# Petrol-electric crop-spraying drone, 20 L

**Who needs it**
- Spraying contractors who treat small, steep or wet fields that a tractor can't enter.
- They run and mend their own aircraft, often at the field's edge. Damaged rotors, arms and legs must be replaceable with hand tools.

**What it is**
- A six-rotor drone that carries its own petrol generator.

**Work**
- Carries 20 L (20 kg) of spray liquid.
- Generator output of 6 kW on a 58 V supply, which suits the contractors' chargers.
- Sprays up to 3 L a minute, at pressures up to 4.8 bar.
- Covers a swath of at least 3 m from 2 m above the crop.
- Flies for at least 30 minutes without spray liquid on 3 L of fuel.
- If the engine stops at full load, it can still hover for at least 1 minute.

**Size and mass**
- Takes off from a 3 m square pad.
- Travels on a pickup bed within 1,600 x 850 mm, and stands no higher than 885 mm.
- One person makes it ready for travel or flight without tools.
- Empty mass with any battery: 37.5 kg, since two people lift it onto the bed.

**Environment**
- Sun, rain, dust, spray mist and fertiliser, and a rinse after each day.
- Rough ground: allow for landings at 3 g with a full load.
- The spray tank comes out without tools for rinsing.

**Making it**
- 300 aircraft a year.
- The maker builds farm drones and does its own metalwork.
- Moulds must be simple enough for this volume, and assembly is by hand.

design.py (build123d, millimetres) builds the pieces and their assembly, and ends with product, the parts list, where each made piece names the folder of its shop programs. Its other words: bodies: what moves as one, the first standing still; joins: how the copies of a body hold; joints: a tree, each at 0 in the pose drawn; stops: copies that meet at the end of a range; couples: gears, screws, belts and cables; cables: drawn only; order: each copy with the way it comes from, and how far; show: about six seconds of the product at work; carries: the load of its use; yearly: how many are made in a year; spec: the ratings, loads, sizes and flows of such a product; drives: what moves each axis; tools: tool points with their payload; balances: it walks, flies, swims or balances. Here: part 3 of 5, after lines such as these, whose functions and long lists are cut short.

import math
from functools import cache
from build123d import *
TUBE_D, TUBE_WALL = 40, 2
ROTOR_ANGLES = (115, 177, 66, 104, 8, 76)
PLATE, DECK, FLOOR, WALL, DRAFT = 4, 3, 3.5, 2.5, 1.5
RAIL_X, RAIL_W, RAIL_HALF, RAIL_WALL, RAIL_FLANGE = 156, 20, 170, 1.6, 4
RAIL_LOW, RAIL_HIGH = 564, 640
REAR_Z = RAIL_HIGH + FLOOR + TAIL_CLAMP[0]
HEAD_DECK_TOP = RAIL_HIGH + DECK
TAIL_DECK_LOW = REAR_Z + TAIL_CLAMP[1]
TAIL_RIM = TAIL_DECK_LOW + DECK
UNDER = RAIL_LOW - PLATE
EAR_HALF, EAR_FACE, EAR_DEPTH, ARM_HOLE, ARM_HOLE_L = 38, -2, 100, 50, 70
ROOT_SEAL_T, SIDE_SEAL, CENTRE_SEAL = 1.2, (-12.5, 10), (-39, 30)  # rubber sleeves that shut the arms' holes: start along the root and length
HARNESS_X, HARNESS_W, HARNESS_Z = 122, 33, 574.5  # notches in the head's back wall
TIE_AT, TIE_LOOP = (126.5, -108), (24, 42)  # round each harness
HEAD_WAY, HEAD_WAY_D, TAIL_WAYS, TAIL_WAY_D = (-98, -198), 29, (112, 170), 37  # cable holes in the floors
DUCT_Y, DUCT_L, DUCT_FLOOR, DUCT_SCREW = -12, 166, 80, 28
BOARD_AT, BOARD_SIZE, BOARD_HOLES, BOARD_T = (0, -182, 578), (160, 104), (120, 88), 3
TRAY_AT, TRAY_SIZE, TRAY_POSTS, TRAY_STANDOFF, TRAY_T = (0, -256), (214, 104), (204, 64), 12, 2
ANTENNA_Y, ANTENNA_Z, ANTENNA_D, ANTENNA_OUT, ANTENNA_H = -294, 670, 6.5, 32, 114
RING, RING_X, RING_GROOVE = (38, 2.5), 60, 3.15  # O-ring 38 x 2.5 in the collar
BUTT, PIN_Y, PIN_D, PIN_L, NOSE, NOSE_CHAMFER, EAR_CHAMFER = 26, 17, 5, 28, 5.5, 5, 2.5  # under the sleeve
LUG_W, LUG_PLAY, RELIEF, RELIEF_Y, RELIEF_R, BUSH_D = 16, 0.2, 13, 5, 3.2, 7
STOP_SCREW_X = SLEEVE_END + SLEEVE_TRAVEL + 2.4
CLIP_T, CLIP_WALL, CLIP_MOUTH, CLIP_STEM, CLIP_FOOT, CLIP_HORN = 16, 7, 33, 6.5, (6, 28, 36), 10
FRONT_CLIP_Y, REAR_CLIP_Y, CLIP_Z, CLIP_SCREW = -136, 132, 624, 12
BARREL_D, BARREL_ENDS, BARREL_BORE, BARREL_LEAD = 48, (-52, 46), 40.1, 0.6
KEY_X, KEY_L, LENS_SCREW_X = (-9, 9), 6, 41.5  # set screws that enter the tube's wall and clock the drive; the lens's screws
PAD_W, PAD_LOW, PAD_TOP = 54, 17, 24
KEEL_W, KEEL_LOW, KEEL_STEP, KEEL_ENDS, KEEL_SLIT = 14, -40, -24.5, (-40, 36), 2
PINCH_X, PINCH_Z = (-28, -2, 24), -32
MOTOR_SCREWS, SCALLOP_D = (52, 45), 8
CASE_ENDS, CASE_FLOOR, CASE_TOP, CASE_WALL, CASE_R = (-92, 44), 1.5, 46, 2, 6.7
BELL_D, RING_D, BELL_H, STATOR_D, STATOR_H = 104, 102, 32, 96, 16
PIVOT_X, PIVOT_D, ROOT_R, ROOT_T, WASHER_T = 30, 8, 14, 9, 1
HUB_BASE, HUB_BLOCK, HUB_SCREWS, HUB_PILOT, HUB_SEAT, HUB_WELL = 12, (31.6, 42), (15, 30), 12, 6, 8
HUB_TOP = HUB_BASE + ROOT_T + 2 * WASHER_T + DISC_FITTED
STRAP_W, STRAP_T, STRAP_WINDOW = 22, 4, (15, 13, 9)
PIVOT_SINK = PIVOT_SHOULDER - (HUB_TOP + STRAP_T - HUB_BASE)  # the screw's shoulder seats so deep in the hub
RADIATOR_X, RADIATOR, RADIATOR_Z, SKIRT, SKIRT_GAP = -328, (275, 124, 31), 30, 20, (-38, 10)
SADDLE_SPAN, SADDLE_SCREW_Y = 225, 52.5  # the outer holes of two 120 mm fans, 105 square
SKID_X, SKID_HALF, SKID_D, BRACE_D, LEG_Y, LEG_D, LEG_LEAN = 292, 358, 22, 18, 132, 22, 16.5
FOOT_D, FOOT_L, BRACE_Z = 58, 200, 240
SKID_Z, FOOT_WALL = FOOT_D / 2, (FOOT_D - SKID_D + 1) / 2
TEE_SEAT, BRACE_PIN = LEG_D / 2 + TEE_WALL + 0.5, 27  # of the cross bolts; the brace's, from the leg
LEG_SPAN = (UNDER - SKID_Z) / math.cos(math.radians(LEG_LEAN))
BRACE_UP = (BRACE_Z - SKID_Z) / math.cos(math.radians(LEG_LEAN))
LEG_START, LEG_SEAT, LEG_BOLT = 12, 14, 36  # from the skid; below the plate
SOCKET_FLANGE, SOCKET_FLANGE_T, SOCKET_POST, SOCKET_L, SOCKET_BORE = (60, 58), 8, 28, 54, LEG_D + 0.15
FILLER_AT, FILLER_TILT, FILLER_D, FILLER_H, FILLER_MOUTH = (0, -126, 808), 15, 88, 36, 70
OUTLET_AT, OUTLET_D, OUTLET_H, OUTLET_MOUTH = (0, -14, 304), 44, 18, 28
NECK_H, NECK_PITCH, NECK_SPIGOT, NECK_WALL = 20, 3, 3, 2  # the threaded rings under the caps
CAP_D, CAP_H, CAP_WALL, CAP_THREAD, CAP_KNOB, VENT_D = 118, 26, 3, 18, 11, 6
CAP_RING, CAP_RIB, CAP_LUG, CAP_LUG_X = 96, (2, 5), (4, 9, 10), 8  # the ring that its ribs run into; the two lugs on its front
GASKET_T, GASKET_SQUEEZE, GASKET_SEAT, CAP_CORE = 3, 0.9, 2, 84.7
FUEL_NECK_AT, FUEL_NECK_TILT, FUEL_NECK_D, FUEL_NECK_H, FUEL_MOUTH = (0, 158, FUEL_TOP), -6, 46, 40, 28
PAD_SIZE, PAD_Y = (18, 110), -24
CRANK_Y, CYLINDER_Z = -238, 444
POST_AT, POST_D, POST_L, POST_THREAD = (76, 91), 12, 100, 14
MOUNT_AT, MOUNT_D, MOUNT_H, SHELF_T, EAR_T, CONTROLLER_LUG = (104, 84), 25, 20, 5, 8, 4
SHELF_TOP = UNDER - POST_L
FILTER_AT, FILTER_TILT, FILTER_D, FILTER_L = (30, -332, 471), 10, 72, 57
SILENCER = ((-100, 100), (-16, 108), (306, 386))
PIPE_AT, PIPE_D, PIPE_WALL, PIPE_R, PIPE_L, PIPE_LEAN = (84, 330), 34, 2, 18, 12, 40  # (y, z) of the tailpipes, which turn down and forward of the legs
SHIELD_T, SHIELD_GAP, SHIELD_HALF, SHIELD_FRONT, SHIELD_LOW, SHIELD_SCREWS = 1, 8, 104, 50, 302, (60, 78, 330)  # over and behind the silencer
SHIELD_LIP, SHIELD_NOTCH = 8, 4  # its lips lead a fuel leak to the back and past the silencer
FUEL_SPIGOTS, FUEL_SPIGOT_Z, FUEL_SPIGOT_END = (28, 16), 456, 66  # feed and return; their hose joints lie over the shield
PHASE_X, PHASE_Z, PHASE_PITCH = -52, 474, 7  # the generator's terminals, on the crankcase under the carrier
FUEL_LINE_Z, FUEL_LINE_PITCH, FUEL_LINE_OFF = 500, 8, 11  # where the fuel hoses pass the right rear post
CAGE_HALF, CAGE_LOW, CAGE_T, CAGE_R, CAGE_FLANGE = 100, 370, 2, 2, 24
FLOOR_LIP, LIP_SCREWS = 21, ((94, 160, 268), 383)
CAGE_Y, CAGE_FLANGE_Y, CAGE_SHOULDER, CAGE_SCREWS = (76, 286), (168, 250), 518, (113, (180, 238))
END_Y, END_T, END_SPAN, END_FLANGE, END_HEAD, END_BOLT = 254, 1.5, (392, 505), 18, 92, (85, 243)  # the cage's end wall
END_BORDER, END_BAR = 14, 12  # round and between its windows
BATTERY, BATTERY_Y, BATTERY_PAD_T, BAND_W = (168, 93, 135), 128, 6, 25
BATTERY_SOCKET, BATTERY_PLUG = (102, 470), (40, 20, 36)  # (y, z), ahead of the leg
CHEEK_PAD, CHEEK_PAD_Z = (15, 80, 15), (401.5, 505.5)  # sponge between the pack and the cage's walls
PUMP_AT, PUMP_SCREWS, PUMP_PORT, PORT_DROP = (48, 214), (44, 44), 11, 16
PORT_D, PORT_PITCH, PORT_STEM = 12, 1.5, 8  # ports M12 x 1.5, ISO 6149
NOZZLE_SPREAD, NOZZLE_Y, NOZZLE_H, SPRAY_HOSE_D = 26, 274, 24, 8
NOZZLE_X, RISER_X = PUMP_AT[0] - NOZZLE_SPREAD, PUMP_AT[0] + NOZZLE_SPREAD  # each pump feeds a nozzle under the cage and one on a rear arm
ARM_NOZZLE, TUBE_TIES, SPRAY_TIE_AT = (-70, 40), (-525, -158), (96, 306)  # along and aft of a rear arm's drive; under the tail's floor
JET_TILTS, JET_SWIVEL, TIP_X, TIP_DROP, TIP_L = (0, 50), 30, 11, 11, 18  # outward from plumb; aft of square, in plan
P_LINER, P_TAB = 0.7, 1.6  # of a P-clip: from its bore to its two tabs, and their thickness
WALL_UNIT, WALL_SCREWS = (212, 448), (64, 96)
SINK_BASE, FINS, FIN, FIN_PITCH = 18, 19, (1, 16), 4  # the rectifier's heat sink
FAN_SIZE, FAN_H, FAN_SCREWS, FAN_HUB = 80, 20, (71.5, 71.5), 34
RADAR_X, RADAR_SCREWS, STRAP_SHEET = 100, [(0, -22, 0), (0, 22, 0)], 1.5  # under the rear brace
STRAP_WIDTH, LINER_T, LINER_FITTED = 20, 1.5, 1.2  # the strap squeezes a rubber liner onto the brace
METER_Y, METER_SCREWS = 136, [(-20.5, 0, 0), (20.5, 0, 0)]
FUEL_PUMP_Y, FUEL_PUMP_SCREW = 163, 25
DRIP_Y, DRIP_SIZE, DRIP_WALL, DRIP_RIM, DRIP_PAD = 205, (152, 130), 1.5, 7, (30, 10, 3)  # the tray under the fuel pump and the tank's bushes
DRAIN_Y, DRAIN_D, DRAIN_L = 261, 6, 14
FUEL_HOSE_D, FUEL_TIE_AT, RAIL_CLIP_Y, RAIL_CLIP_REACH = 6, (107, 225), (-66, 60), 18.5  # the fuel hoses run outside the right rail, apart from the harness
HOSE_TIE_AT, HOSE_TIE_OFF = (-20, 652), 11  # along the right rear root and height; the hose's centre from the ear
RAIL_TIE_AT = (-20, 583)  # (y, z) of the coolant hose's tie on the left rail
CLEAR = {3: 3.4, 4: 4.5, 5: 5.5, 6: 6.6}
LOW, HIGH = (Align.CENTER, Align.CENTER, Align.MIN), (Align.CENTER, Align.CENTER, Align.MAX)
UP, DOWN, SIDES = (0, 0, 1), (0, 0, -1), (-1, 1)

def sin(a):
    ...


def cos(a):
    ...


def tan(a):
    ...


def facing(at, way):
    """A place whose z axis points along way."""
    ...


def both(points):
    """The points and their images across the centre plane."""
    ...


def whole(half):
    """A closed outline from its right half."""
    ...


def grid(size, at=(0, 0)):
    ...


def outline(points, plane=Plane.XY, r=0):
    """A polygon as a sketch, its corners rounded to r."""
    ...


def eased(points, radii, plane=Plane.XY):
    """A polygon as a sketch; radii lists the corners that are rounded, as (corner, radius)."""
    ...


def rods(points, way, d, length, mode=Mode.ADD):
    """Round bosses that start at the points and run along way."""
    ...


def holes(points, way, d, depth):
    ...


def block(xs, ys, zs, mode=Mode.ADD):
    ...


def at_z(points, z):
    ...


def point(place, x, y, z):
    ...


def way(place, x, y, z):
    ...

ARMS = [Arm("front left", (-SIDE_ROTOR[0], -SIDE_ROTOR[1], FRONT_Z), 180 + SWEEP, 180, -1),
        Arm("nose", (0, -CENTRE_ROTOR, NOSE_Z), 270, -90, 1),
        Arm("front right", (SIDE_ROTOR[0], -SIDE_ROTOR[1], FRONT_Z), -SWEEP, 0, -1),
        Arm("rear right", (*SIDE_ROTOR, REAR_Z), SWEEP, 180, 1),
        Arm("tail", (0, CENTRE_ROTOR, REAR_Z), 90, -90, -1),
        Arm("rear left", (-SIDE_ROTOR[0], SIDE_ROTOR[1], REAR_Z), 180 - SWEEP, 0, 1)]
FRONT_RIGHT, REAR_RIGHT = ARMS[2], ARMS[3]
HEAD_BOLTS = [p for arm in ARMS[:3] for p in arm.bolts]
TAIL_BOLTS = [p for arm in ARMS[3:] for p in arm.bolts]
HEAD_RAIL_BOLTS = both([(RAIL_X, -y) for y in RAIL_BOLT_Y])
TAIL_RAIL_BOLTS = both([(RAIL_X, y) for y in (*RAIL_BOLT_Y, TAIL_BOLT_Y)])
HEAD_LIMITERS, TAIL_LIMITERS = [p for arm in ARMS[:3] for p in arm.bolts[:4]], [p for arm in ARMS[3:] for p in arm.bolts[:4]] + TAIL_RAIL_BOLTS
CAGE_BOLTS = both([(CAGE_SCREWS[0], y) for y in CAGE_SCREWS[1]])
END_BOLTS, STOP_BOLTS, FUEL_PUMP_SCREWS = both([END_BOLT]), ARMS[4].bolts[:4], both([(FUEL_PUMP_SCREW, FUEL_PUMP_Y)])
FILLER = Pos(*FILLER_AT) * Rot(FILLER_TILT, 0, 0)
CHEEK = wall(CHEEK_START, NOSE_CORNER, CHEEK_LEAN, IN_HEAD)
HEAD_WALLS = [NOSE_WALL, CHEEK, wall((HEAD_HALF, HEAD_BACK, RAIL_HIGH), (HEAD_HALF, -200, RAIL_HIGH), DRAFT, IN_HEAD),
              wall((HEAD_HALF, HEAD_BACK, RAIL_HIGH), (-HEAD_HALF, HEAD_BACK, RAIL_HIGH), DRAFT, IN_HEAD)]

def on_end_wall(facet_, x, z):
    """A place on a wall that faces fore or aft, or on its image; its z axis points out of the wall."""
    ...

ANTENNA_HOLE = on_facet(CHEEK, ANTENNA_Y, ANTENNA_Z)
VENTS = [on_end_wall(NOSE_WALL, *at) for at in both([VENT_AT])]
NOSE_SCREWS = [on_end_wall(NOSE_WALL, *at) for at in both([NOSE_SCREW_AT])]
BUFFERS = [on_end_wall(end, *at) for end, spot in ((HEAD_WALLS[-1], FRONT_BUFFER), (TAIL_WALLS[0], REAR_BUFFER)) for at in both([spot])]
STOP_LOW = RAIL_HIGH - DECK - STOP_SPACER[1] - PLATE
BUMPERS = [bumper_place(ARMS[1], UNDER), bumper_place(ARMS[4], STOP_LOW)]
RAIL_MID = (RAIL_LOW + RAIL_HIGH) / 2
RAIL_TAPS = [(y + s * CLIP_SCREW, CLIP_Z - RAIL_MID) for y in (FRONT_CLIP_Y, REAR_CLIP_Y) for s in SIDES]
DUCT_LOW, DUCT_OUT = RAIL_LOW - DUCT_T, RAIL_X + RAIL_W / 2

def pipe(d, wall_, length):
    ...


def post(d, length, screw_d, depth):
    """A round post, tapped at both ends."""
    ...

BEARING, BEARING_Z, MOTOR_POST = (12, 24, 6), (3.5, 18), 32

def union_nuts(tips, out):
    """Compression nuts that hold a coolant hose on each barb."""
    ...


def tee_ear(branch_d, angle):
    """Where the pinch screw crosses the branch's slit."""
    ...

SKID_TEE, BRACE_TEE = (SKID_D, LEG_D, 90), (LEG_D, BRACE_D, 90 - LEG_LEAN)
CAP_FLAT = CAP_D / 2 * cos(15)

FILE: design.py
def cap_outside(inset=0):
    """The filler cap over its sealing face at z = 0: twelve flats, a low cone and the vent's knob."""
    low = CAP_WALL - CAP_H
    with BuildPart() as cap:
        with BuildSketch(Plane.XY.offset(low)):
            RegularPolygon(CAP_D / 2 - inset, 12, rotation=15)
        extrude(amount=CAP_H - inset, taper=3)
        with Locations((0, 0, CAP_WALL - inset)):
            Cone(FILLER_D / 2 - 8 - inset, 16, 5, align=LOW)
            Cone(15 - inset, 14 - inset, CAP_KNOB, align=LOW)
    return cap.part


@cache
def cap_room(threaded=True):
    """The cap's inside, less the collar for its thread."""
    r, core = FILLER_D / 2, CAP_CORE / 2
    bore = [(r, -CAP_THREAD), (r, -GASKET_SEAT), (core, -GASKET_SEAT)] if threaded else [(core + 0.2, -CAP_THREAD)]
    with BuildPart() as room:
        add(cap_outside(CAP_WALL))
        revolve(outline([(core, 0), (r + 3, 0), (r + 2.7, -CAP_THREAD), *bore], Plane.XZ), Axis.Z, mode=Mode.SUBTRACT)
    return room.part


def make_filler_cap(threaded=True):
    with BuildPart() as cap:
        add(cap_outside())
        with BuildSketch(Plane.XY.offset(CAP_WALL)):
            Circle((CAP_RING + CAP_RIB[0]) / 2)
            Circle((CAP_RING - CAP_RIB[0]) / 2, mode=Mode.SUBTRACT)
        extrude(amount=CAP_RIB[1], taper=3)
        with BuildSketch(Plane.XY.offset(CAP_WALL)):
            with PolarLocations(CAP_RING / 4 + 6, 6):
                Rectangle(CAP_RING / 2 - 12, CAP_RIB[0])
        extrude(amount=CAP_RIB[1] - 0.5, taper=3)
        with BuildSketch(Plane.XY.offset(CAP_WALL - CAP_H)):
            with Locations(*both([(CAP_LUG_X, -CAP_FLAT - CAP_LUG[1] / 2 + 1)])):
                RectangleRounded(CAP_LUG[0], CAP_LUG[1] + 2, 1.2)
        extrude(amount=CAP_LUG[2], taper=3)
        add(cap_room(threaded), mode=Mode.SUBTRACT)
        holes([(0, 0, 0)], UP, VENT_D, 20)
    return cap.part


def make_cap_gasket():  # closed-cell foam, which a hand squeezes with some 200 N
    return pipe(CAP_CORE + 0.8, 7.3, GASKET_T)


def make_vent_valve():  # lets air in as the tank empties, and no liquid out
    r = VENT_D / 2 + 0.2
    with BuildPart() as valve:
        revolve(outline([(1.5, 1), (r + 1.5, 1), (r + 1.5, 0), (r, 0), (r, -CAP_WALL), (r + 0.4, -CAP_WALL - 0.4), (r - 0.6, -5), (0.6, -10), (0, -10), (0, -9), (1.5, -5)], Plane.XZ), Axis.Z)
    return valve.part


def screw_cap(neck, thread, d, high):
    """A bought cap; its sealing face lies at z = 0 and its skirt hangs down."""
    with BuildPart() as cap:
        with Locations((0, 0, -thread)):
            Cylinder(d / 2, high, align=LOW)
        chamfer(cap.edges().sort_by(Axis.Z)[-1], 1.5)
        with PolarLocations(d / 2 + 3.5, 10):
            Cylinder(5, 3 * high, mode=Mode.SUBTRACT)
        holes([(0, 0, 0)], DOWN, neck, thread)
    return cap.part


def make_fuel_cap():
    return screw_cap(FUEL_NECK_D, 16, 58, 22)


def make_outlet():  # cap, mesh strainer and push-in elbow for the 12 mm suction line
    with BuildPart() as outlet:
        add(screw_cap(OUTLET_D, 14, 54, 18))
        rods([(0, 0, 0)], DOWN, OUTLET_MOUTH - 2 * NECK_WALL - 2, 30)
        rods([(0, 0, 4)], UP, 20, 22)
        rods([(0, 0, 16)], (0, -1, 0), 19, 30)
        holes([(0, 0, -28)], UP, 9, 48)
        holes([(0, 0, 16)], (0, -1, 0), 12, 30)
    return outlet.part


# ---------------------------------------------------------------- generator set, about its crankshaft
CASE_Z, DRUM_Z, DRUM_D = (396, 480), (498, 542), 144
CARRIER_Z = SHELF_TOP + MOUNT_H
INTAKE = Pos(FILTER_AT[0], FILTER_AT[1] - CRANK_Y, FILTER_AT[2]) * Rot(90 - FILTER_TILT, 0, 0)
HEAD_X, BARB_X, BARB_REACH = 112, 122, 56

SHIELD_BACK, SHIELD_TOP = SILENCER[1][1] + SHIELD_GAP, SILENCER[2][1] + SHIELD_GAP
SHIELD_SIDE, SHIELD_LIP_Y = SHIELD_HALF + 3 * SHIELD_T, (SHIELD_FRONT + SHIELD_NOTCH, SHIELD_BACK - SHIELD_NOTCH)
SHIELD_HOLES = [*((at, UP) for at in both([(*SHIELD_SCREWS[:2], SHIELD_TOP)])), *((at, (0, 1, 0)) for at in both([(SHIELD_SCREWS[0], SHIELD_BACK, SHIELD_SCREWS[2])]))]


def make_crankcase():
    with BuildPart() as case:
        block((-46, 46), (-50, 46), CASE_Z)
        fillet(case.edges().filter_by(Axis.Z), 10)
        block((-52, 56), (-84, -46), (360, 448))  # reed block and ignition
        block((-38, 52), (-76, -46), (448, 474))
        rods([(-24, -84, 426)], (0, -1, 0), 36, 10)
        rods([(-30, -84, 376), (-8, -84, 380)], (0, -1, 0), 12, 8)
        rods([point(INTAKE, 0, 0, 0)], way(INTAKE, *DOWN), 40, 30)
        block((4, 36), (-122, -84), (392, 420))  # throttle servo
        block(*SILENCER)
        fillet(case.edges().filter_by(lambda e: e.bounding_box().max.Z < SILENCER[2][0] + 1), 8)
        for at, out in SHIELD_HOLES:
            rods([at], -Vector(out), 11, SHIELD_GAP)
            holes([at], -Vector(out), 5, SHIELD_GAP + 2)
        block((PHASE_X, -34), (34, 46), (PHASE_Z - 3 * PHASE_PITCH, CASE_Z[1]))
        rods([(s * 78, 14, 386) for s in SIDES], UP, 24, 22)
        block((-40, 40), (-16, 40), (386, CASE_Z[0]))
        rods([(x, 46, FUEL_SPIGOT_Z) for x in FUEL_SPIGOTS], (0, 1, 0), FUEL_HOSE_D, FUEL_SPIGOT_END - 46)
        with BuildPart():  # tailpipes
            start, out = Vector(SILENCER[0][1], *PIPE_AT), Vector(0, -sin(PIPE_LEAN), -cos(PIPE_LEAN))
            with BuildSketch(Plane(start, z_dir=(1, 0, 0))):
                Circle(PIPE_D / 2)
                Circle(PIPE_D / 2 - PIPE_WALL, mode=Mode.SUBTRACT)
            revolve(axis=Axis(start + out * PIPE_R, Vector(1, 0, 0).cross(out)), revolution_arc=90)
            with Locations(facing(start + (Vector(1, 0, 0) + out) * PIPE_R, out)):
                add(pipe(PIPE_D, PIPE_WALL, PIPE_L))
            mirror(about=Plane.YZ)
        holes([(0, 0, CASE_Z[0] + 6)], UP, 20.2, 100)
        holes([(0, 0, CYLINDER_Z - 22)], UP, 70, 44)
    return case.part


def make_heat_shield():
    """Bright sheet between the silencer and the hoses above it and the tank behind it."""
    t, lip = SHIELD_T, SHIELD_TOP + SHIELD_LIP
    inner, outer = (SHIELD_BACK, SHIELD_TOP), (SHIELD_BACK + t, SHIELD_TOP + t)
    along = [(SHIELD_FRONT, lip), (SHIELD_FRONT, inner[1]), inner, (inner[0], SHIELD_LOW), (outer[0], SHIELD_LOW), outer, (SHIELD_FRONT + t, outer[1]), (SHIELD_FRONT + t, lip)]
    across = whole([(SHIELD_SIDE, inner[1]), (SHIELD_SIDE, lip), (SHIELD_SIDE - t, lip), (SHIELD_SIDE - t, outer[1])])
    with BuildPart() as shield:
        extrude(eased(along, [(outer, 2 * t), (inner, t), (along[1], 2 * t), (along[6], t)], Plane.YZ), amount=SHIELD_HALF, both=True)
        sides = eased(across, [(corner, r) for n, r in ((0, 2 * t), (3, t)) for corner in both([across[n]])], Plane.XZ.offset(-SHIELD_LIP_Y[0]))
        extrude(sides, amount=SHIELD_LIP_Y[0] - SHIELD_LIP_Y[1])
        for at, out in SHIELD_HOLES:
            holes([at], out, CLEAR[5], t)
    return shield.part


def make_fuel_clip():
    """Snaps round an engine post and holds both fuel hoses, which pass along x."""
    with BuildPart() as clip:
        block((-6, 6), (POST_D / 2 + 1, FUEL_LINE_OFF + 5), (-5, FUEL_LINE_PITCH + 5))
        rods([(0, 0, -5)], UP, POST_D + 4, FUEL_LINE_PITCH + 10)
        holes([(0, 0, -5)], UP, POST_D, FUEL_LINE_PITCH + 10)
        block((-4.5, 4.5), (-POST_D, 0), (-5, FUEL_LINE_PITCH + 5), Mode.SUBTRACT)
        holes([(-6, FUEL_LINE_OFF, z) for z in (0, FUEL_LINE_PITCH)], (1, 0, 0), FUEL_HOSE_D, 12)
    return clip.part


def make_cylinder():
    """A jacketed cylinder with its head, plug and two coolant barbs, along +x."""
    with BuildPart() as cylinder:
        revolve(outline([(46, 22), (46, 33), (HEAD_X, 33), (HEAD_X, 36), (HEAD_X + 14, 36), (HEAD_X + 22, 24), (HEAD_X + 22, 9), (HEAD_X + 32, 9), (HEAD_X + 32, 5),
                         (HEAD_X + 48, 5), (HEAD_X + 48, 0), (HEAD_X, 0), (HEAD_X, 22)]), Axis.X)
        with BuildSketch(Plane.YZ.offset(HEAD_X + 12)):
            with PolarLocations(23, 6, 30):
                Rectangle(22, 3)
        extrude(amount=13)
        rods([(HEAD_X - 4, 34 * cos(a), 34 * sin(a)) for a in (45, 135, 225, 315)], (1, 0, 0), 12, 20)
        for s in SIDES:
            rods([(BARB_X, 0, s * 30)], (0, 0, s), 13, BARB_REACH - 24)
            rods([(BARB_X, 0, s * BARB_REACH)], (1, 0, 0), 9, 16)
            union_nuts([(BARB_X + 16, 0, s * BARB_REACH)], (1, 0, 0))
    return cylinder.part


def make_engine_carrier():
    with BuildPart() as carrier:
        with BuildSketch(Plane.XY.offset(CARRIER_Z)):
            Circle(52)
            for x, y in grid((2 * MOUNT_AT[0], 2 * MOUNT_AT[1])):
                SlotCenterPoint((0.65 * x, 0.6 * y), (x, y), 18)
            with GridLocations(2 * MOUNT_AT[0], 2 * MOUNT_AT[1], 2, 2):
                Circle(16)
                Circle(CLEAR[6] / 2, mode=Mode.SUBTRACT)
        extrude(amount=EAR_T)
        rods([(0, 0, CARRIER_Z)], UP, 44, DRUM_Z[1] - CARRIER_Z - 10)
        holes([(0, 0, CARRIER_Z)], UP, 20.2, 80)
    return carrier.part


def make_generator_stator():
    with BuildPart() as stator:
        with BuildSketch(Plane.XY.offset(DRUM_Z[0] + 2)):
            Circle(DRUM_D / 2 - 7)
            Circle(22, mode=Mode.SUBTRACT)
            with PolarLocations(DRUM_D / 2 - 18, 18):
                Rectangle(26, 3, mode=Mode.SUBTRACT)
        extrude(amount=30)
    return stator.part


def make_generator_rotor():
    r, (low, top) = DRUM_D / 2, DRUM_Z
    with BuildPart() as rotor:
        revolve(outline([(0, CASE_Z[0] + 7), (10, CASE_Z[0] + 7), (10, top - 5), (r - 6, top - 5), (r - 6, low), (r, low), (r, top - 2), (r - 2, top), (0, top)], Plane.XZ), Axis.Z)
        rods([(0, 0, CYLINDER_Z + z) for z in (-21, 11)], UP, 66, 10)  # crank webs
        with Locations((0, 0, top)):
            with PolarLocations(44, 8):
                Cylinder(11, 12, mode=Mode.SUBTRACT)
    return rotor.part


def make_air_filter():
    with BuildPart() as foam:
        Cylinder(FILTER_D / 2, FILTER_L, align=LOW)
        fillet(foam.edges().sort_by(Axis.Z)[-1], 9)
    return foam.part


def make_filter_cap():
    with BuildPart() as cap:
        Cylinder(24, 3, align=LOW)
        holes([(0, 0, 3)], DOWN, 38, 1.5)
    return cap.part


def make_engine_controller():
    """Hangs by its lug under the nut of the front left mount; its harness socket faces forward."""
    with BuildPart() as box:
        block((-10, 36), (9, 41), (-92, -4))
        fillet(box.edges().filter_by(Axis.Z), 3)
        block((-10, 12), (-9, 24), (-CONTROLLER_LUG, 0))
        rods([(22, 9, -66)], (0, -1, 0), 26, 5)
        rods([(22, 9, -66)], (0, -1, 0), 20, 20)
        rods([(22, 9, -30)], (0, -1, 0), 9, 5)  # cap of the pressure sensor
        holes([(22, -11, -66)], (0, 1, 0), 16, 12)
        holes([(0, 0, 0)], DOWN, CLEAR[6], CONTROLLER_LUG)
    return box.part


def make_engine_post():
    return post(POST_D, POST_L, 6, POST_THREAD)


SHELF_SPAN = math.dist(POST_AT, MOUNT_AT)


def make_engine_shelf():
    """From the post's foot at the origin to the rubber mount."""
    with BuildPart() as shelf:
        with BuildSketch():
            Circle(POST_D / 2 + 2.5)
            with Locations((SHELF_SPAN, 0)):
                Circle(MOUNT_D / 2)
            flare = math.degrees(math.asin((MOUNT_D - POST_D - 5) / 2 / SHELF_SPAN))
            flank_ = [(x - r * sin(flare), r * cos(flare)) for x, r in ((0, POST_D / 2 + 2.5), (SHELF_SPAN, MOUNT_D / 2))]
            add(outline(flank_ + [(x, -y) for x, y in reversed(flank_)]))
            with Locations((0, 0), (SHELF_SPAN, 0)):
                Circle(CLEAR[6] / 2, mode=Mode.SUBTRACT)
        extrude(amount=SHELF_T)
    return shelf.part


def make_engine_mount():
    with BuildPart() as mount:
        Cylinder(MOUNT_D / 2, MOUNT_H, align=LOW)
        Cylinder(3, 18, align=HIGH)
        holes([(0, 0, MOUNT_H)], DOWN, 6, 7)
    return mount.part


# ---------------------------------------------------------------- equipment cage
CAGE_FLOOR = CAGE_LOW + CAGE_T
BATTERY_TOP = CAGE_FLOOR + BATTERY_PAD_T + BATTERY[2]
PUMPS, CAGE_NOZZLES = both([PUMP_AT]), both([(NOZZLE_X, NOZZLE_Y)])
BAND_SLOT_Y = BATTERY_Y + BATTERY[1] / 2 + 2
SENSOR_SCREWS = [(x, METER_Y + y) for x, y, _ in METER_SCREWS]
CAGE_HOLES = [(CLEAR[4], [p for at in PUMPS for p in grid(PUMP_SCREWS, at)]), (16, [(x, y + s * PUMP_PORT) for x, y in PUMPS for s in SIDES]),
              (CLEAR[6], CAGE_NOZZLES), (CLEAR[3], SENSOR_SCREWS)]
LIP_HOLES = [(y, LIP_SCREWS[1]) for y in LIP_SCREWS[0]]
WALL_HOLES = [*grid(WALL_SCREWS, WALL_UNIT), *LIP_HOLES]
WALL_WINDOW = (119, 453.5, 66, 85)


def cage_wall():
    """The outline of a side wall, (y, z)."""
    return [(CAGE_Y[0], CAGE_LOW), (CAGE_Y[1], CAGE_LOW), (CAGE_Y[1], CAGE_LOW + 30), (CAGE_FLANGE_Y[1], CAGE_SHOULDER), (CAGE_FLANGE_Y[1], UNDER),
            (CAGE_FLANGE_Y[0], UNDER), (CAGE_FLANGE_Y[0], UNDER - 16), (CAGE_Y[0], CAGE_SHOULDER)]


def folded_sheet(line, outer, inner):
    """The cage's sheet along its whole length, from its section (x, z) and the outer and inner corners of its bends."""
    with BuildPart() as sheet:
        with BuildSketch(Plane.XZ.offset(-CAGE_Y[0])) as shape:
            add(outline(line))
            for corner, r in ((outer, CAGE_R + CAGE_T), (inner, CAGE_R)):
                fillet([v for v in shape.vertices() if math.dist((abs(v.X), v.Y), corner) < 0.01], r)
        extrude(amount=CAGE_Y[0] - CAGE_Y[1])
    return sheet.part


def make_cage_floor():
    """A channel between the two walls."""
    outer, inner, top = (CAGE_HALF - CAGE_T, CAGE_LOW), (CAGE_HALF - 2 * CAGE_T, CAGE_FLOOR), CAGE_LOW + FLOOR_LIP
    half = [outer, (outer[0], top), (inner[0], top), inner]
    with BuildPart() as floor:
        add(folded_sheet(whole(half), outer, inner))
        for d, points in CAGE_HOLES:
            holes(at_z(points, CAGE_LOW), UP, d, CAGE_T)
        holes([(-CAGE_HALF, *p) for p in LIP_HOLES], (1, 0, 0), CLEAR[4], 2 * CAGE_HALF)
        block((-BAND_W / 2 - 1, BAND_W / 2 + 1), (BAND_SLOT_Y - 2, BAND_SLOT_Y + 2), (CAGE_LOW, CAGE_FLOOR), Mode.SUBTRACT)
    return floor.part


def make_right_cage_wall():
    """Hangs by its flange from the tail plate."""
    outer, inner, tip = (CAGE_HALF - CAGE_T, UNDER), (CAGE_HALF, UNDER - CAGE_T), CAGE_HALF + CAGE_FLANGE
    with BuildPart() as side:
        add(folded_sheet([(outer[0], CAGE_LOW), (inner[0], CAGE_LOW), inner, (tip, inner[1]), (tip, UNDER), outer], outer, inner))
        extrude(outline(cage_wall(), Plane.YZ), amount=tip, mode=Mode.INTERSECT)
        with BuildSketch(Plane.YZ):
            with Locations(WALL_WINDOW[:2]):
                RectangleRounded(*WALL_WINDOW[2:], 8)
            with Locations(*WALL_HOLES):
                Circle(CLEAR[4] / 2)
        extrude(amount=tip, mode=Mode.SUBTRACT)
        holes(at_z(CAGE_BOLTS, UNDER), DOWN, CLEAR[4], CAGE_T)
    return side.part


def make_left_cage_wall():
    with BuildPart() as side:
        add(mirror(make_right_cage_wall(), about=Plane.YZ, mode=Mode.PRIVATE))
    return side.part


END_HALF, END_HOLES = CAGE_HALF - CAGE_T, grid(WALL_SCREWS, WALL_UNIT)[2:]


def end_windows():
    """Four triangles, (x, z), which leave a cross of diagonals."""
    low, top = END_SPAN[0] + END_BORDER, UNDER - END_BORDER
    w, h, middle = END_HEAD + 4 - END_BORDER, (top - low) / 2, (low + top) / 2
    dx, dz = (END_BAR / 2 * math.hypot(w, h) / side for side in (h, w))
    triangles = [[(s * dx, 0), (s * w, h - dz), (s * w, dz - h)] for s in SIDES] + [[(0, s * dz), (w - dx, s * h), (dx - w, s * h)] for s in SIDES]
    with BuildSketch() as windows:
        for corners in triangles:
            add(outline([(x, middle + z) for x, z in corners], r=5))
    return windows.sketch


def make_cage_end():
    """Ties both walls to the tail plate, so that the cage cannot rack sideways."""
    t, tip = END_T, END_Y - END_FLANGE
    across = whole([(END_HALF, END_Y), (END_HALF, tip), (END_HALF - t, tip), (END_HALF - t, END_Y - t)])
    upright_ = [(END_Y, END_SPAN[1]), (END_Y, UNDER), (tip, UNDER), (tip, UNDER - t), (END_Y - t, UNDER - t), (END_Y - t, END_SPAN[1])]
    with BuildPart() as end:
        extrude(eased(across, [(corner, r) for n, r in ((0, 2 * t), (3, t)) for corner in both([across[n]])], Plane.XY.offset(END_SPAN[0])), amount=END_SPAN[1] - END_SPAN[0])
        extrude(eased(upright_, [(upright_[1], 2 * t), (upright_[4], t)], Plane.YZ), amount=END_HEAD, both=True)
        extrude(Plane.XZ.offset(-END_Y) * end_windows(), amount=t, mode=Mode.SUBTRACT)
        holes([(-CAGE_HALF, *p) for p in END_HOLES], (1, 0, 0), CLEAR[4], 2 * CAGE_HALF)
        holes(at_z(END_BOLTS, UNDER), DOWN, CLEAR[4], t)
    return end.part


def make_battery():
    with BuildPart() as pack:
        Box(*BATTERY, align=LOW)
        fillet(pack.edges().filter_by(Axis.Z), 6)
        with Locations((BATTERY[0] / 2 + 6, BATTERY_SOCKET[0] - BATTERY_Y, BATTERY_SOCKET[1] - CAGE_FLOOR - BATTERY_PAD_T)):  # anti-spark socket, behind the wall's window
            Box(12, *BATTERY_PLUG[1:])
            Box(12, *(side - 4 for side in BATTERY_PLUG[1:]), mode=Mode.SUBTRACT)
    return pack.part


def make_battery_plug():  # its shoulder lies at x = 0
    length, wide, high = BATTERY_PLUG
    with BuildPart() as plug:
        block((0, length), (-wide / 2, wide / 2), (-high / 2, high / 2))
        fillet(plug.edges().filter_by(Axis.X), 3)
        block((-11, 0), (1.98 - wide / 2, wide / 2 - 1.98), (1.98 - high / 2, high / 2 - 1.98))
        holes([(length / 2, -wide / 2, s * (high / 2 + 8)) for s in SIDES], (0, 1, 0), 20, wide)  # finger grips
    return plug.part


def make_cheek_pad():
    with BuildPart() as pad:
        Box(*CHEEK_PAD)
    return pad.part


def make_battery_pad():
    with BuildPart() as pad:
        with BuildSketch():
            RectangleRounded(*BATTERY[:2], 6)
            with Locations(*((x, y - BATTERY_Y) for x, y in SENSOR_SCREWS)):
                Circle(4, mode=Mode.SUBTRACT)
        extrude(amount=BATTERY_PAD_T)
    return pad.part


def make_battery_band():
    loop = [(CAGE_Y[0], CAGE_LOW), (BAND_SLOT_Y - 2, CAGE_LOW), (BAND_SLOT_Y - 2, BATTERY_TOP), (BATTERY_Y - BATTERY[1] / 2, BATTERY_TOP), (CAGE_Y[0], CAGE_FLOOR)]
    with BuildPart() as band:
        with BuildSketch(Plane.YZ):
            add(outline(loop))
            offset(amount=1.2)
            add(outline(loop), mode=Mode.SUBTRACT)
        extrude(amount=BAND_W / 2, both=True)
    return band.part


def make_pump_body():  # valve head below, stator above
    with BuildPart() as pump:
        with BuildSketch():
            RectangleRounded(56, 56, 6)
        extrude(amount=52)
        rods([(0, 0, 52)], UP, 52, 6)
        rods([(0, 0, 58)], UP, 41, 22)
        ports = [(0, s * PUMP_PORT, 0) for s in SIDES]
        holes(ports, UP, PORT_D, PORT_STEM + 2)
        holes(ports, UP, 8, 20)
        holes([(0, -PUMP_PORT, 16)], (0, 1, 0), 6, 2 * PUMP_PORT)
        holes(at_z(grid(PUMP_SCREWS), 0), UP, 4, 10)
        holes([(0, 0, 30)], UP, 6.1, 60)
    return pump.part


def banjo():
    """A banjo's eye with its hollow screw, which passes the cage's floor and seats on the pump with its O-ring; drawn as one."""
    rods([(0, 0, CAGE_T)], UP, PORT_D, PORT_STEM)
    rods([(0, 0, CAGE_T)], DOWN, 15, CAGE_T + 1)
    rods([(0, 0, -1)], DOWN, 18, PORT_DROP + 7.5)
    extrude(Pos(0, 0, -PORT_DROP - 8.5) * outline([(8 * cos(a), 8 * sin(a)) for a in range(0, 360, 60)]), amount=-4)


def make_pump_elbow():
    """Screws into the pump's inlet; its tube leaves toward -y."""
    with BuildPart() as elbow:
        banjo()
        rods([(0, 0, -PORT_DROP)], (0, -1, 0), 15, 16)
        holes([(0, 0, -PORT_DROP - 4)], UP, 8, 2 * PORT_DROP)
        holes([(0, 0, -PORT_DROP)], (0, -1, 0), 10, 16)
    return elbow.part


def make_pump_tee():
    """Screws into the pump's outlet and feeds two nozzles toward +y."""
    ends = [(s * NOZZLE_SPREAD, 0, -PORT_DROP) for s in SIDES]
    with BuildPart() as tee:
        banjo()
        block((-NOZZLE_SPREAD - 7, NOZZLE_SPREAD + 7), (-6, 6), (-PORT_DROP - 7, 7 - PORT_DROP))
        rods(ends, (0, 1, 0), 12, 14)
        holes([(0, 0, -PORT_DROP - 4)], UP, 8, 2 * PORT_DROP)
        block((-NOZZLE_SPREAD - 5, NOZZLE_SPREAD + 5), (-3, 3), (-PORT_DROP - 3, 3 - PORT_DROP), Mode.SUBTRACT)
        holes(ends, (0, 1, 0), 8, 14)
    return tee.part


def make_pump_rotor():
    with BuildPart() as bell:
        revolve(outline([(0, 31), (3, 31), (3, 82), (21.5, 82), (21.5, 59), (25, 59), (25, 83), (23, 85), (0, 85)], Plane.XZ), Axis.Z)
        with Locations((0, 0, 85)):
            with PolarLocations(14, 5):
                Cylinder(4, 8, mode=Mode.SUBTRACT)
    return bell.part


def make_nozzle():  # the body, with its inlet toward -y
    with BuildPart() as nozzle:
        Cylinder(3, 11, align=LOW)
        Cylinder(8, NOZZLE_H, align=HIGH)
        rods([(0, 0, -PORT_DROP)], (0, -1, 0), 12, 18)
        holes([(0, -18, -PORT_DROP)], (0, 1, 0), 8, 20)
        holes([(0, 0, -PORT_DROP)], DOWN, 5, NOZZLE_H)
    return nozzle.part


def jet(s):
    """Where a tip of a nozzle's head starts, and the way it sprays."""
    tilt = JET_TILTS[s > 0]
    return Vector(s * TIP_X, 0, -TIP_DROP), Vector(0, sin(tilt), -cos(tilt))


def make_nozzle_head():
    """Swivels under the body and is locked by its nut; one tip sprays down and one toward +y, each in a fan square to x."""
    with BuildPart() as head:
        Cylinder(9, 5, align=HIGH)
        Cylinder(5, TIP_DROP, align=HIGH)
        rods([(-TIP_X - 6, 0, -TIP_DROP)], (1, 0, 0), 11, 2 * TIP_X + 12)
        for start, out in map(jet, SIDES):
            rods([start], out, 9, TIP_L)
            rods([start + out * (TIP_L - 8)], out, 15, 8)
        holes([(0, 0, 0)], DOWN, 5, TIP_DROP)
        holes([(-TIP_X - 2, 0, -TIP_DROP)], (1, 0, 0), 6, 2 * TIP_X + 4)
        for start, out in map(jet, SIDES):
            holes([start], out, 1.2, TIP_L)
    return head.part


GLANDS = (-24, -10, 4, 18, 32, 46)  # on the rectifier's forward face


FAN_Z, FAN_SOCKET = SINK_BASE + FIN[1], (20, WALL_SCREWS[1] / 2 + 12, 9)


def make_rectifier():
    """Lies on z = 0; x runs along the cage's wall, and its fins stand upright along y, under the fan."""
    with BuildPart() as box:
        with BuildSketch():
            RectangleRounded(WALL_SCREWS[0] + 14, WALL_SCREWS[1] + 24, 4)
        extrude(amount=SINK_BASE)
        with Locations((0, 0, SINK_BASE)):
            with GridLocations(FIN_PITCH, 0, FINS, 1):
                Box(FIN[0], WALL_SCREWS[1] + 18, FIN[1], align=LOW)
        rods(at_z(grid(FAN_SCREWS), SINK_BASE), UP, 6.4, FIN[1])
        rods([(-8, WALL_SCREWS[1] / 2 + 12, 11)], (0, 1, 0), 14, 6)
        rods([FAN_SOCKET], (0, 1, 0), 8, 4)
        rods([(WALL_SCREWS[0] / 2 + 7, y, 12) for y in GLANDS], (1, 0, 0), 11, 8)
        holes(at_z(grid(WALL_SCREWS), 0), UP, 4, 10)
        holes(at_z(grid(FAN_SCREWS), FAN_Z), DOWN, 4, 12)
    return box.part


def make_fan():
    """Blows 12 L/s toward -z, into the rectifier's fins, which holds 150 W to a rise of 35 K. Its motor hangs from the finger guard."""
    with BuildPart() as fan:
        with BuildSketch():
            RectangleRounded(FAN_SIZE, FAN_SIZE, 4)
            Circle(FAN_SIZE / 2 - 1.5, mode=Mode.SUBTRACT)
            with GridLocations(*FAN_SCREWS, 2, 2):
                Circle(CLEAR[4] / 2, mode=Mode.SUBTRACT)
        extrude(amount=FAN_H)
        with BuildSketch(Plane.XY.offset(FAN_H)):
            for r in (31, 24):
                Circle(r + 0.8)
                Circle(r - 0.8, mode=Mode.SUBTRACT)
            Circle(FAN_HUB / 2)
            with PolarLocations(0, 2):
                Rectangle(FAN_SIZE - 2, 2.5)
                Rectangle(2.5, FAN_SIZE - 2)
        extrude(amount=-2)
        rods([(0, 0, FAN_H)], DOWN, FAN_HUB - 6, FAN_H - 5)
        holes([(0, 0, 5)], UP, 3.1, FAN_H - 8)
    return fan.part


def make_fan_rotor():  # its blades are drawn flat
    with BuildPart() as rotor:
        Cylinder(FAN_HUB / 2, FAN_H - 6, align=LOW)
        with PolarLocations(FAN_SIZE / 4 + 6, 7):
            with Locations((0, 0, (FAN_H - 6) / 2)):
                Box(FAN_SIZE / 2 - 19, 16, 1.2, rotation=(45, 0, 0))
        holes([(0, 0, 2)], UP, FAN_HUB - 5, FAN_H)
        Cylinder(1.5, FAN_H - 6, align=LOW)
    return rotor.part


def make_coolant_pump():  # with its sealed expansion vessel
    with BuildPart() as pump:
        with BuildSketch():
            RectangleRounded(WALL_SCREWS[0] + 14, WALL_SCREWS[1] + 14, 6)
        extrude(amount=8)
        rods([(0, -22, 8)], UP, 50, 34)
        rods([(0, 0, 26)], (0, 1, 0), 40, 70)
        rods([(0, 70, 26)], (0, 1, 0), 26, 10)
        for s in SIDES:
            rods([(0, -22, 30)], (s, 0, 0), 10, 42)
            union_nuts([(s * 42, -22, 30)], (s, 0, 0))
        holes(at_z(grid(WALL_SCREWS), 0), UP, 4, 8)
    return pump.part


def cased(length, width, high, plugs=0):
    """A cased unit with a row of sockets on its +y face."""
    with BuildPart() as box:
        with BuildSketch():
            RectangleRounded(length, width, 4)
        extrude(amount=high)
        chamfer(box.faces().sort_by(Axis.Z)[-1].edges(), 1)
        if plugs:
            with Locations((0, width / 2, high / 2)):
                with GridLocations(12, 0, plugs, 1):
                    Box(9, 8, 5, mode=Mode.SUBTRACT)
    return box.part


def make_flight_controller():
    return cased(72, 46, 18, 5)


def make_power_module():
    return cased(34, 50, 14, 2)


def make_can_hub():
    return cased(34, 50, 12, 2)


def make_kill_switch():
    return cased(34, 50, 10, 2)


def make_heading_antenna():
    return cased(30, 30, 9)


def make_radio():
    return cased(44, 22, 14, 3)


def make_satellite_receiver():
    with BuildPart() as puck:
        Cylinder(22, 13, align=LOW)
        fillet(puck.edges().sort_by(Axis.Z)[-1], 5)
    return puck.part


def make_radar():
    with BuildPart() as radar:
        add(cased(56, 70, 20, 1))
        holes(RADAR_SCREWS, UP, 3, 8)
    return radar.part


STRAP_BORE = BRACE_D + 2 * LINER_FITTED


def make_radar_strap():
    """Lies over the brace's liner, which runs along x, and is screwed to the radar's back at z = 0."""
    r, t = STRAP_BORE / 2, STRAP_SHEET
    with BuildPart() as strap:
        with BuildSketch(Plane.YZ):
            SlotCenterPoint((0, 0), (0, r), STRAP_BORE + 2 * t)
            Rectangle(2 * RADAR_SCREWS[1][1] + 12, 2 * t)
            SlotCenterPoint((0, 0), (0, r), STRAP_BORE, mode=Mode.SUBTRACT)
            split(bisect_by=Plane.XZ, keep=Keep.BOTTOM)
        extrude(amount=STRAP_WIDTH / 2, both=True)
        holes(RADAR_SCREWS, UP, CLEAR[3], t)
    return strap.part


def make_strap_liner():  # drawn at its free thickness
    return pipe(BRACE_D + 2 * LINER_T, LINER_T, STRAP_WIDTH)


def make_flow_meter():
    """Hangs from z = 0 astride the battery's strap; one inlet at -y, an outlet toward each pump."""
    ends = [(s * PUMP_AT[0], 26, -PORT_DROP) for s in SIDES]
    with BuildPart() as meter:
        block((-26, 26), (-16, 16), (-28, 0))
        block((-BAND_W / 2 - 2, BAND_W / 2 + 2), (-16, 16), (-2, 0), Mode.SUBTRACT)
        rods([(0, -24, -PORT_DROP)], (0, 1, 0), 17, 50)
        block((-PUMP_AT[0] - 9, PUMP_AT[0] + 9), (19, 33), (-PORT_DROP - 9, 9 - PORT_DROP))
        rods(ends, (0, 1, 0), 15, 14)
        holes([(0, -24, -PORT_DROP)], (0, 1, 0), 12, 50)
        block((-PUMP_AT[0] - 6, PUMP_AT[0] + 6), (21, 31), (-PORT_DROP - 6, 6 - PORT_DROP), Mode.SUBTRACT)
        holes(ends, (0, 1, 0), 10, 14)
        holes(METER_SCREWS, DOWN, 3, 8)
    return meter.part


def make_fuel_pump():  # with its filter
    with BuildPart() as pump:
        add(cased(70, 36, 34, 1))
        holes([(s * FUEL_PUMP_SCREW, 0, 0) for s in SIDES], UP, 4, 10)
    return pump.part


def drip_plan(inset=0):
    with BuildSketch() as shape:
        with Locations((0, DRIP_Y)):
            RectangleRounded(*(side - 2 * inset for side in DRIP_SIZE), 10 - inset)
    return shape.sketch


@cache
def drip_room():
    """The drip tray's inside with its holes, less the pads that lift the pump's screws out of the wet."""
    length, wide, high = DRIP_PAD
    with BuildPart() as room:
        extrude(Pos(0, 0, DRIP_RIM) * drip_plan(DRIP_WALL), amount=DRIP_WALL - DRIP_RIM, taper=DRAFT)
        fillet(room.faces().sort_by(Axis.Z)[0].edges(), DRIP_WALL / 2)
        with BuildSketch(Plane.XY.offset(DRIP_WALL)):
            with Locations(*FUEL_PUMP_SCREWS):
                SlotOverall(length, wide, rotation=90)
        extrude(amount=high - DRIP_WALL, taper=DRAFT, mode=Mode.SUBTRACT)
        rods(at_z(FUEL_PUMP_SCREWS, 0), UP, CLEAR[4], high)
        with Locations((0, DRAIN_Y, -DRAIN_L)):
            Cone(DRAIN_D / 2 - 1.2, DRAIN_D / 2 - 1, DRAIN_L + DRIP_WALL, align=LOW)
    return room.part


def make_drip_tray():
    """Catches what the fuel pump and the tank's bushes may weep, above the battery and the spray pumps; its hose drains behind the cage."""
    with BuildPart() as tray:
        extrude(Pos(0, 0, DRIP_RIM) * drip_plan(), amount=-DRIP_RIM, taper=DRAFT)
        fillet(tray.faces().sort_by(Axis.Z)[0].edges(), 1.5 * DRIP_WALL)
        with Locations((0, DRAIN_Y, -DRAIN_L)):
            Cone(DRAIN_D / 2, DRAIN_D / 2 + 0.25, DRAIN_L, align=LOW)
        add(drip_room(), mode=Mode.SUBTRACT)
    return tray.part


def make_antenna():
    """Its stud lies along -x in the cheek, whose lean the elbow takes out."""
    lean = math.degrees(math.asin(-CHEEK[1].Z))
    with BuildPart() as antenna:
        rods([(0, 0, 0)], (-1, 0, 0), 6, 12)
        rods([(0, 0, 0)], (1, 0, 0), 11, ANTENNA_OUT)
        with Locations(Pos(ANTENNA_OUT, 0, 0) * Rot(0, -lean, 0)):
            Sphere(6.2)
            Cone(5.6, 3.8, ANTENNA_H, align=LOW)
        fillet(antenna.edges().sort_by(Axis.Z)[-1], 3)
    return antenna.part


def make_charging_plug():
    return cased(24, 14, 36)


def make_distribution_board():
    with BuildPart() as board:
        with BuildSketch():
            RectangleRounded(*BOARD_SIZE, 4)
            with GridLocations(*BOARD_HOLES, 2, 2):
                Circle(1.6, mode=Mode.SUBTRACT)
        extrude(amount=BOARD_T)
    return board.part


# ---------------------------------------------------------------- standard parts
CAP_HEADS = {3: (5.5, 3, 2.5), 4: (7, 4, 3), 5: (8.5, 5, 4), 6: (10, 6, 5)}
BUTTON_HEADS = {3: (5.7, 1.65, 2), 4: (7.6, 2.2, 2.5), 5: (9.5, 2.75, 3), 6: (10.5, 3.3, 4)}
NUTS = {4: (7, 3.2, 5), 5: (8, 4.7, 6.2), 6: (10, 5.2, 7)}


def screw(d, length, button=False):
    head, high, key = (BUTTON_HEADS if button else CAP_HEADS)[d]
    crown = [(head / 2, 0.15 * high), (0.4 * head, 0.65 * high), (0.27 * head, high)] if button else [(head / 2, 0.9 * high), (0.45 * head, high)]
    with BuildPart() as part:
        revolve(outline([(0, -length), (0.39 * d, -length), (d / 2, 0.12 * d - length), (d / 2, 0), (head / 2, 0), *crown, (0, high)], Plane.XZ), Axis.Z)
        with BuildSketch(Plane.XY.offset(high)):
            RegularPolygon(key / 2, 6, major_radius=False)
        extrude(amount=-0.55 * high, mode=Mode.SUBTRACT)
    return part.part


def make_key_screw():
    with BuildPart() as part:
        Cylinder(2, KEY_L, align=HIGH)
        chamfer(part.edges().sort_by(Axis.Z)[0], 0.45)
        with BuildSketch():
            RegularPolygon(1, 6, major_radius=False)
        extrude(amount=-2.3, mode=Mode.SUBTRACT)
    return part.part


def lock_nut(d):
    flats, body, high = NUTS[d]
    with BuildPart() as nut:
        with BuildSketch():
            RegularPolygon(flats / 2, 6, major_radius=False)
        extrude(amount=body)
        Cylinder(0.46 * flats, high, align=LOW)
        holes([(0, 0, 0)], UP, d, high)
    return nut.part


def standoff(length):
    with BuildPart() as spacer:
        with BuildSketch():
            RegularPolygon(2.75, 6, major_radius=False)
        extrude(amount=length)
        Cylinder(1.5, 6, align=HIGH)
        holes([(0, 0, length)], DOWN, 3, 8)
    return spacer.part


def make_board_screw():
    with BuildPart() as part:
        revolve(outline([(0, -9.5), (0.3, -9.5), (1.45, -7.2), (1.45, 0), (2.75, 0), (2.75, 1.4), (1.9, 2.4), (0, 2.4)], Plane.XZ), Axis.Z)
    return part.part


def make_fold_pin():
    with BuildPart() as pin:
        Cylinder(PIN_D / 2, PIN_L, align=LOW)
        chamfer(pin.edges().filter_by(GeomType.CIRCLE), 0.5)
    return pin.part


def make_fold_bush():
    return pipe(BUSH_D + 0.02, (BUSH_D - PIN_D - 0.02) / 2, LUG_W / 2)


# ---------------------------------------------------------------- where each copy stands
FLIP, TO_X, STAND = Rot(180, 0, 0), Rot(0, 90, 0), Rot(90, 0, 0)
HERE = [Location()]
REAR_SIDE = [ARMS[3], ARMS[5]]
ROTORS = [arm.drive * Pos(0, 0, CASE_TOP) * Rot(0, 0, angle - arm.heading) for arm, angle in zip(ARMS, ROTOR_ANGLES)]
HUBS = [rotor * Pos(0, 0, BELL_H) for rotor in ROTORS]
PIVOTS = [hub * Rot(0, 0, turn) * Pos(PIVOT_X, 0, HUB_BASE) for hub in HUBS for turn in (0, 180)]
SADDLES = [arm.drive * Pos(RADIATOR_X + s * SADDLE_SPAN / 2, 0, 0) * Rot(0, 0, 90) * STAND for arm in REAR_SIDE for s in SIDES]
CORNERS = [(sx, sy) for sy in SIDES for sx in SIDES]
LEGS = [Pos(sx * SKID_X, sy * LEG_Y, SKID_Z) * Rot(0, -sx * LEG_LEAN, 0) for sx, sy in CORNERS]
SKID_TEES = [Plane(leg.position, x_dir=(0, sy, 0), z_dir=way(leg, sy, 0, 0)).location for leg, (sx, sy) in zip(LEGS, CORNERS)]
BRACE_TEES = [Plane(point(leg, 0, 0, BRACE_UP), x_dir=way(leg, *UP), z_dir=(0, -sx, 0)).location for leg, (sx, sy) in zip(LEGS, CORNERS)]
ENGINE = Pos(0, CRANK_Y, 0)
ANTENNAS = [Plane((s * ANTENNA_HOLE[0], *ANTENNA_HOLE[1:]), x_dir=(n := Vector(s * CHEEK[1].X, CHEEK[1].Y, CHEEK[1].Z)), z_dir=Vector(UP) - n * n.Z).location for s in SIDES]
CAGE_WALLS = [Plane((s * CAGE_HALF, *WALL_UNIT), x_dir=(0, s, 0), z_dir=(s, 0, 0)).location for s in SIDES]
TRAY_Z = HEAD_DECK_TOP + TRAY_STANDOFF
TRAY = Pos(*TRAY_AT, TRAY_Z + TRAY_T)
TEE_EARS = [place * Pos(tee_ear(*sizes[1:])) for places, sizes in ((SKID_TEES, SKID_TEE), (BRACE_TEES, BRACE_TEE)) for place in places]
TEE_BOLTS = [*SKID_TEES, *BRACE_TEES, *(place * Rot(0, 0, BRACE_TEE[2]) * Pos(BRACE_PIN, 0, 0) for place in BRACE_TEES)]

LEG_TOPS = [leg * facing((0, 0, LEG_SPAN - LEG_BOLT), (0, -1, 0)) for leg in LEGS]
TIE_OUT = Vector(way(REAR_RIGHT.root, 0, cos(DRAFT), -sin(DRAFT)))
HOSE_TIE = Plane(point(REAR_RIGHT.root, HOSE_TIE_AT[0], EAR_HALF - (TAIL_RIM - HOSE_TIE_AT[1]) * tan(DRAFT), HOSE_TIE_AT[1] - REAR_Z), x_dir=REAR_RIGHT.out, z_dir=TIE_OUT).location * Rot(0, 0, 225)
RAIL_TIE = Plane((-RAIL_X - RAIL_W / 2, *RAIL_TIE_AT), x_dir=DOWN, z_dir=(-1, 0, 0)).location
FUEL_TIE = Pos(*FUEL_TIE_AT, RAIL_LOW) * Rot(0, 0, -90)
RAIL_CLIPS = [Pos(RAIL_X, y, RAIL_LOW) * Rot(0, 0, -90) * FLIP for y in RAIL_CLIP_Y]
RADAR = Pos(RADAR_X, LEG_Y, BRACE_Z - STRAP_BORE / 2)
FAN = CAGE_WALLS[0] * Pos(0, 0, FAN_Z)
AFT = [math.copysign(1, arm.out[0]) for arm in REAR_SIDE]  # the side of each rear arm's drive that faces aft
ARM_NOZZLES = [arm.drive * Pos(ARM_NOZZLE[0], s * ARM_NOZZLE[1], TUBE_D / 2 + P_LINER) for arm, s in zip(REAR_SIDE, AFT)]
NOZZLES = [*(Pos(*p, CAGE_LOW) for p in CAGE_NOZZLES), *(place * Rot(0, 0, -90) for place in ARM_NOZZLES)]
SPRAY_TIES = [Pos(s * SPRAY_TIE_AT[0], SPRAY_TIE_AT[1], RAIL_HIGH) * Rot(0, 0, 180 - 45 * s) * FLIP for s in AFT]
KILL_SWITCH = TRAY * Pos(-58, 0, 14)
CAP = FILLER * Pos(0, 0, FILLER_H + GASKET_T - GASKET_SQUEEZE)


def upright(points, z):
    return [Pos(p[0], p[1], z) for p in points]


def hanging(points, z):
    return [place * FLIP for place in upright(points, z)]


def clamp_places(arms):
    """A head clamp stands the other way up under the nose arm."""
    return [arm.root * Pos(x, 0, 0) * Rot(0, 0, 90) * Rot(90 if arm.side or not arm.front else -90, 0, 0) for arm in arms for x in arm.stations]


def clip_places(y):
    return [Pos(s * (RAIL_X + RAIL_W / 2), y, CLIP_Z) * Rot(0, 0, 90 - 90 * s) * STAND for s in SIDES]


def blade_places(spin):
    return [pivot * Pos(0, 0, WASHER_T) for n, pivot in enumerate(PIVOTS) if ARMS[n // 2].spin == spin]


PLACES = {
    "Head housing": HERE, "Tail housing": HERE, "Canopy": HERE, "Tail cover": HERE, "Left shoulder": HERE, "Right shoulder": HERE,
    "Spray tank": HERE, "Fuel tank": HERE, "Cage floor": HERE, "Left cage wall": HERE, "Right cage wall": HERE, "Cage end": HERE, "Battery band": HERE,
    "Engine plate": [Pos(0, 0, UNDER)], "Tail plate": [Pos(0, 0, UNDER)], "Head deck": [Pos(0, 0, RAIL_HIGH)], "Tail deck": [Pos(0, 0, TAIL_DECK_LOW)],
    "Side rail": upright(both([(RAIL_X, 0)]), RAIL_MID),
    "Tank pad": upright(both([(RAIL_X, PAD_Y)]), RAIL_HIGH),
    "Head grommet": upright([HEAD_WAY], RAIL_LOW + FLOOR), "Tail grommet": upright(both([TAIL_WAYS]), RAIL_HIGH + FLOOR),
    "Left harness seal": [on_end_wall(HEAD_WALLS[-1], -HARNESS_X, HARNESS_Z)], "Right harness seal": [on_end_wall(HEAD_WALLS[-1], HARNESS_X, HARNESS_Z)],
    "Harness tie": upright(both([TIE_AT]), RAIL_LOW + FLOOR),
    "Limiter": upright(HEAD_LIMITERS, RAIL_LOW) + upright(TAIL_LIMITERS, RAIL_HIGH), "Vent membrane": [vent * FLIP * Pos(0, 0, WALL) for vent in VENTS],
    "Tank buffer": BUFFERS, "Buffer nut": [buffer * FLIP * Pos(0, 0, WALL) for buffer in BUFFERS], "Hose tie": [HOSE_TIE, RAIL_TIE, FUEL_TIE], "Canopy seal": HERE,
    "Nose screw": NOSE_SCREWS, "Nose nut": [place * FLIP * Pos(0, 0, WALL) for place in NOSE_SCREWS],
    "Harness duct": [Pos(0, DUCT_Y, 0) * Rot(0, 0, turn) for turn in (180, 0)], "Rail clip": RAIL_CLIPS,
    "Duct screw": hanging(grid((2 * RAIL_X, 2 * DUCT_SCREW), (0, DUCT_Y)), DUCT_LOW) + [clip * Pos(0, 0, P_TAB) for clip in RAIL_CLIPS],
    "Tail web": [Pos(s * RAIL_X, 0, RAIL_HIGH + FLOOR) * Rot(0, 0, 90) * STAND for s in SIDES],
    "Head clamp": clamp_places(ARMS[:3]), "Tail clamp": clamp_places(ARMS[3:]),
    "Head bolt": upright(HEAD_BOLTS, HEAD_DECK_TOP),
    "Tail bolt": upright([p for p in TAIL_BOLTS if p not in STOP_BOLTS], TAIL_RIM), "Stop bolt": upright(STOP_BOLTS, TAIL_RIM),
    "Stop plate": [Pos(0, 0, STOP_LOW)], "Stop spacer": upright(STOP_BOLTS, STOP_LOW + PLATE), "Fold bumper": BUMPERS,
    "Rail bolt": upright(HEAD_RAIL_BOLTS, HEAD_DECK_TOP) + hanging(TAIL_RAIL_BOLTS[:4], UNDER - SOCKET_FLANGE_T) + hanging(TAIL_RAIL_BOLTS[4:], UNDER),
    "Web screw": upright(TAIL_RAIL_BOLTS, TAIL_RIM),
    "Backing plate": [Pos(0, 0, RAIL_HIGH - DECK)],
    "Frame nut": hanging(HEAD_BOLTS, UNDER) + [Pos(*p, STOP_LOW if p in STOP_BOLTS else RAIL_HIGH - DECK) * FLIP for p in TAIL_BOLTS],
    "Rail nut": hanging(HEAD_RAIL_BOLTS, UNDER - SOCKET_FLANGE_T),
    "Front clip": clip_places(FRONT_CLIP_Y), "Rear clip": clip_places(REAR_CLIP_Y),
    "Clip screw": [facing((s * (RAIL_X + RAIL_W / 2 + CLIP_FOOT[0]), y, CLIP_Z), (s, 0, 0)) for s in SIDES for y, _ in RAIL_TAPS],
    # folds
    "Side root": [arm.fold for arm in ARMS if arm.side], "Centre root": [arm.fold for arm in ARMS if not arm.side],
    "Side root seal": [arm.root * Pos(SIDE_SEAL[0], 0, 0) * TO_X for arm in ARMS if arm.side],
    "Centre root seal": [arm.root * Pos(CENTRE_SEAL[0], 0, 0) * TO_X for arm in ARMS if not arm.side],
    "Side tube": [arm.root for arm in ARMS if arm.side], "Centre tube": [arm.root for arm in ARMS if not arm.side],
    "Fold socket": [arm.fold for arm in ARMS], "Lock sleeve": [arm.fold for arm in ARMS],
    "Sleeve ring": [arm.fold * Pos(RING_X + RING_GROOVE / 2, 0, 0) * TO_X for arm in ARMS],
    "Fold pin": [arm.fold * Pos(BUTT, PIN_Y, -PIN_L / 2) for arm in ARMS],
    "Fold bush": [arm.fold * Pos(BUTT, PIN_Y, z) for arm in ARMS for z in (-LUG_W / 2, 0)],
    "Tube screw": [arm.fold * Rot(turn, 0, 0) * Pos(STOP_SCREW_X, 0, TUBE_D / 2) for arm in ARMS for turn in (0, 180)],
    # drives
    "Drive clamp": [arm.drive for arm in ARMS], "Controller case": [arm.drive for arm in ARMS], "Controller": [arm.drive for arm in ARMS],
    "Case floor": [arm.drive * Pos(0, 0, PAD_TOP) for arm in ARMS],
    "Pinch screw": [arm.drive * facing((x, KEEL_W / 2, PINCH_Z), (0, 1, 0)) for arm in ARMS for x in PINCH_X],
    "Key screw": [arm.drive * facing((x, s * BARREL_D / 2, 0), (0, s, 0)) for arm in ARMS for x in KEY_X for s in SIDES],
    "Lens screw": [arm.drive * facing((LENS_SCREW_X, s * BARREL_D / 2, 0), (0, s, 0)) for arm in ARMS for s in SIDES],
    "Motor screw": [arm.drive * place for arm in ARMS for place in hanging(grid(MOTOR_SCREWS), PAD_LOW)],
    "Lamp lens": [arm.drive * Pos(BARREL_ENDS[1], 0, 0) * TO_X for arm in ARMS],
    "Lamp": [arm.drive * Pos(BARREL_ENDS[1] - 1, 0, 0) * TO_X for arm in ARMS],
    "Motor base": [arm.drive * Pos(0, 0, CASE_TOP) for arm in ARMS], "Motor stator": [arm.drive * Pos(0, 0, CASE_TOP) for arm in ARMS],
    "Bearing outer": [rotor * Pos(0, 0, z) for rotor in ROTORS for z in BEARING_Z], "Bearing inner": [rotor * Pos(0, 0, z) for rotor in ROTORS for z in BEARING_Z],
    "Motor bell": ROTORS, "Magnet ring": ROTORS, "Hub": HUBS, "Hub plate": [hub * Pos(0, 0, HUB_TOP) for hub in HUBS],
    "Hub screw": [hub * place for hub in HUBS for place in upright(grid(HUB_SCREWS), HUB_SEAT)],
    "Pivot screw": [pivot * Pos(0, 0, -PIVOT_SINK) for pivot in PIVOTS], "Blade washer": [pivot * Pos(0, 0, z) for pivot in PIVOTS for z in (0, WASHER_T + ROOT_T)],
    "Blade spring": [pivot * Pos(0, 0, 2 * WASHER_T + ROOT_T) for pivot in PIVOTS], "Plate screw": [hub * Pos(0, 0, HUB_TOP + STRAP_T) for hub in HUBS],
    "Clockwise blade": blade_places(-1), "Anticlockwise blade": blade_places(1),
    # cooling
    "Radiator": [arm.drive * Pos(RADIATOR_X, 0, RADIATOR_Z) for arm in REAR_SIDE], "Saddle": SADDLES,
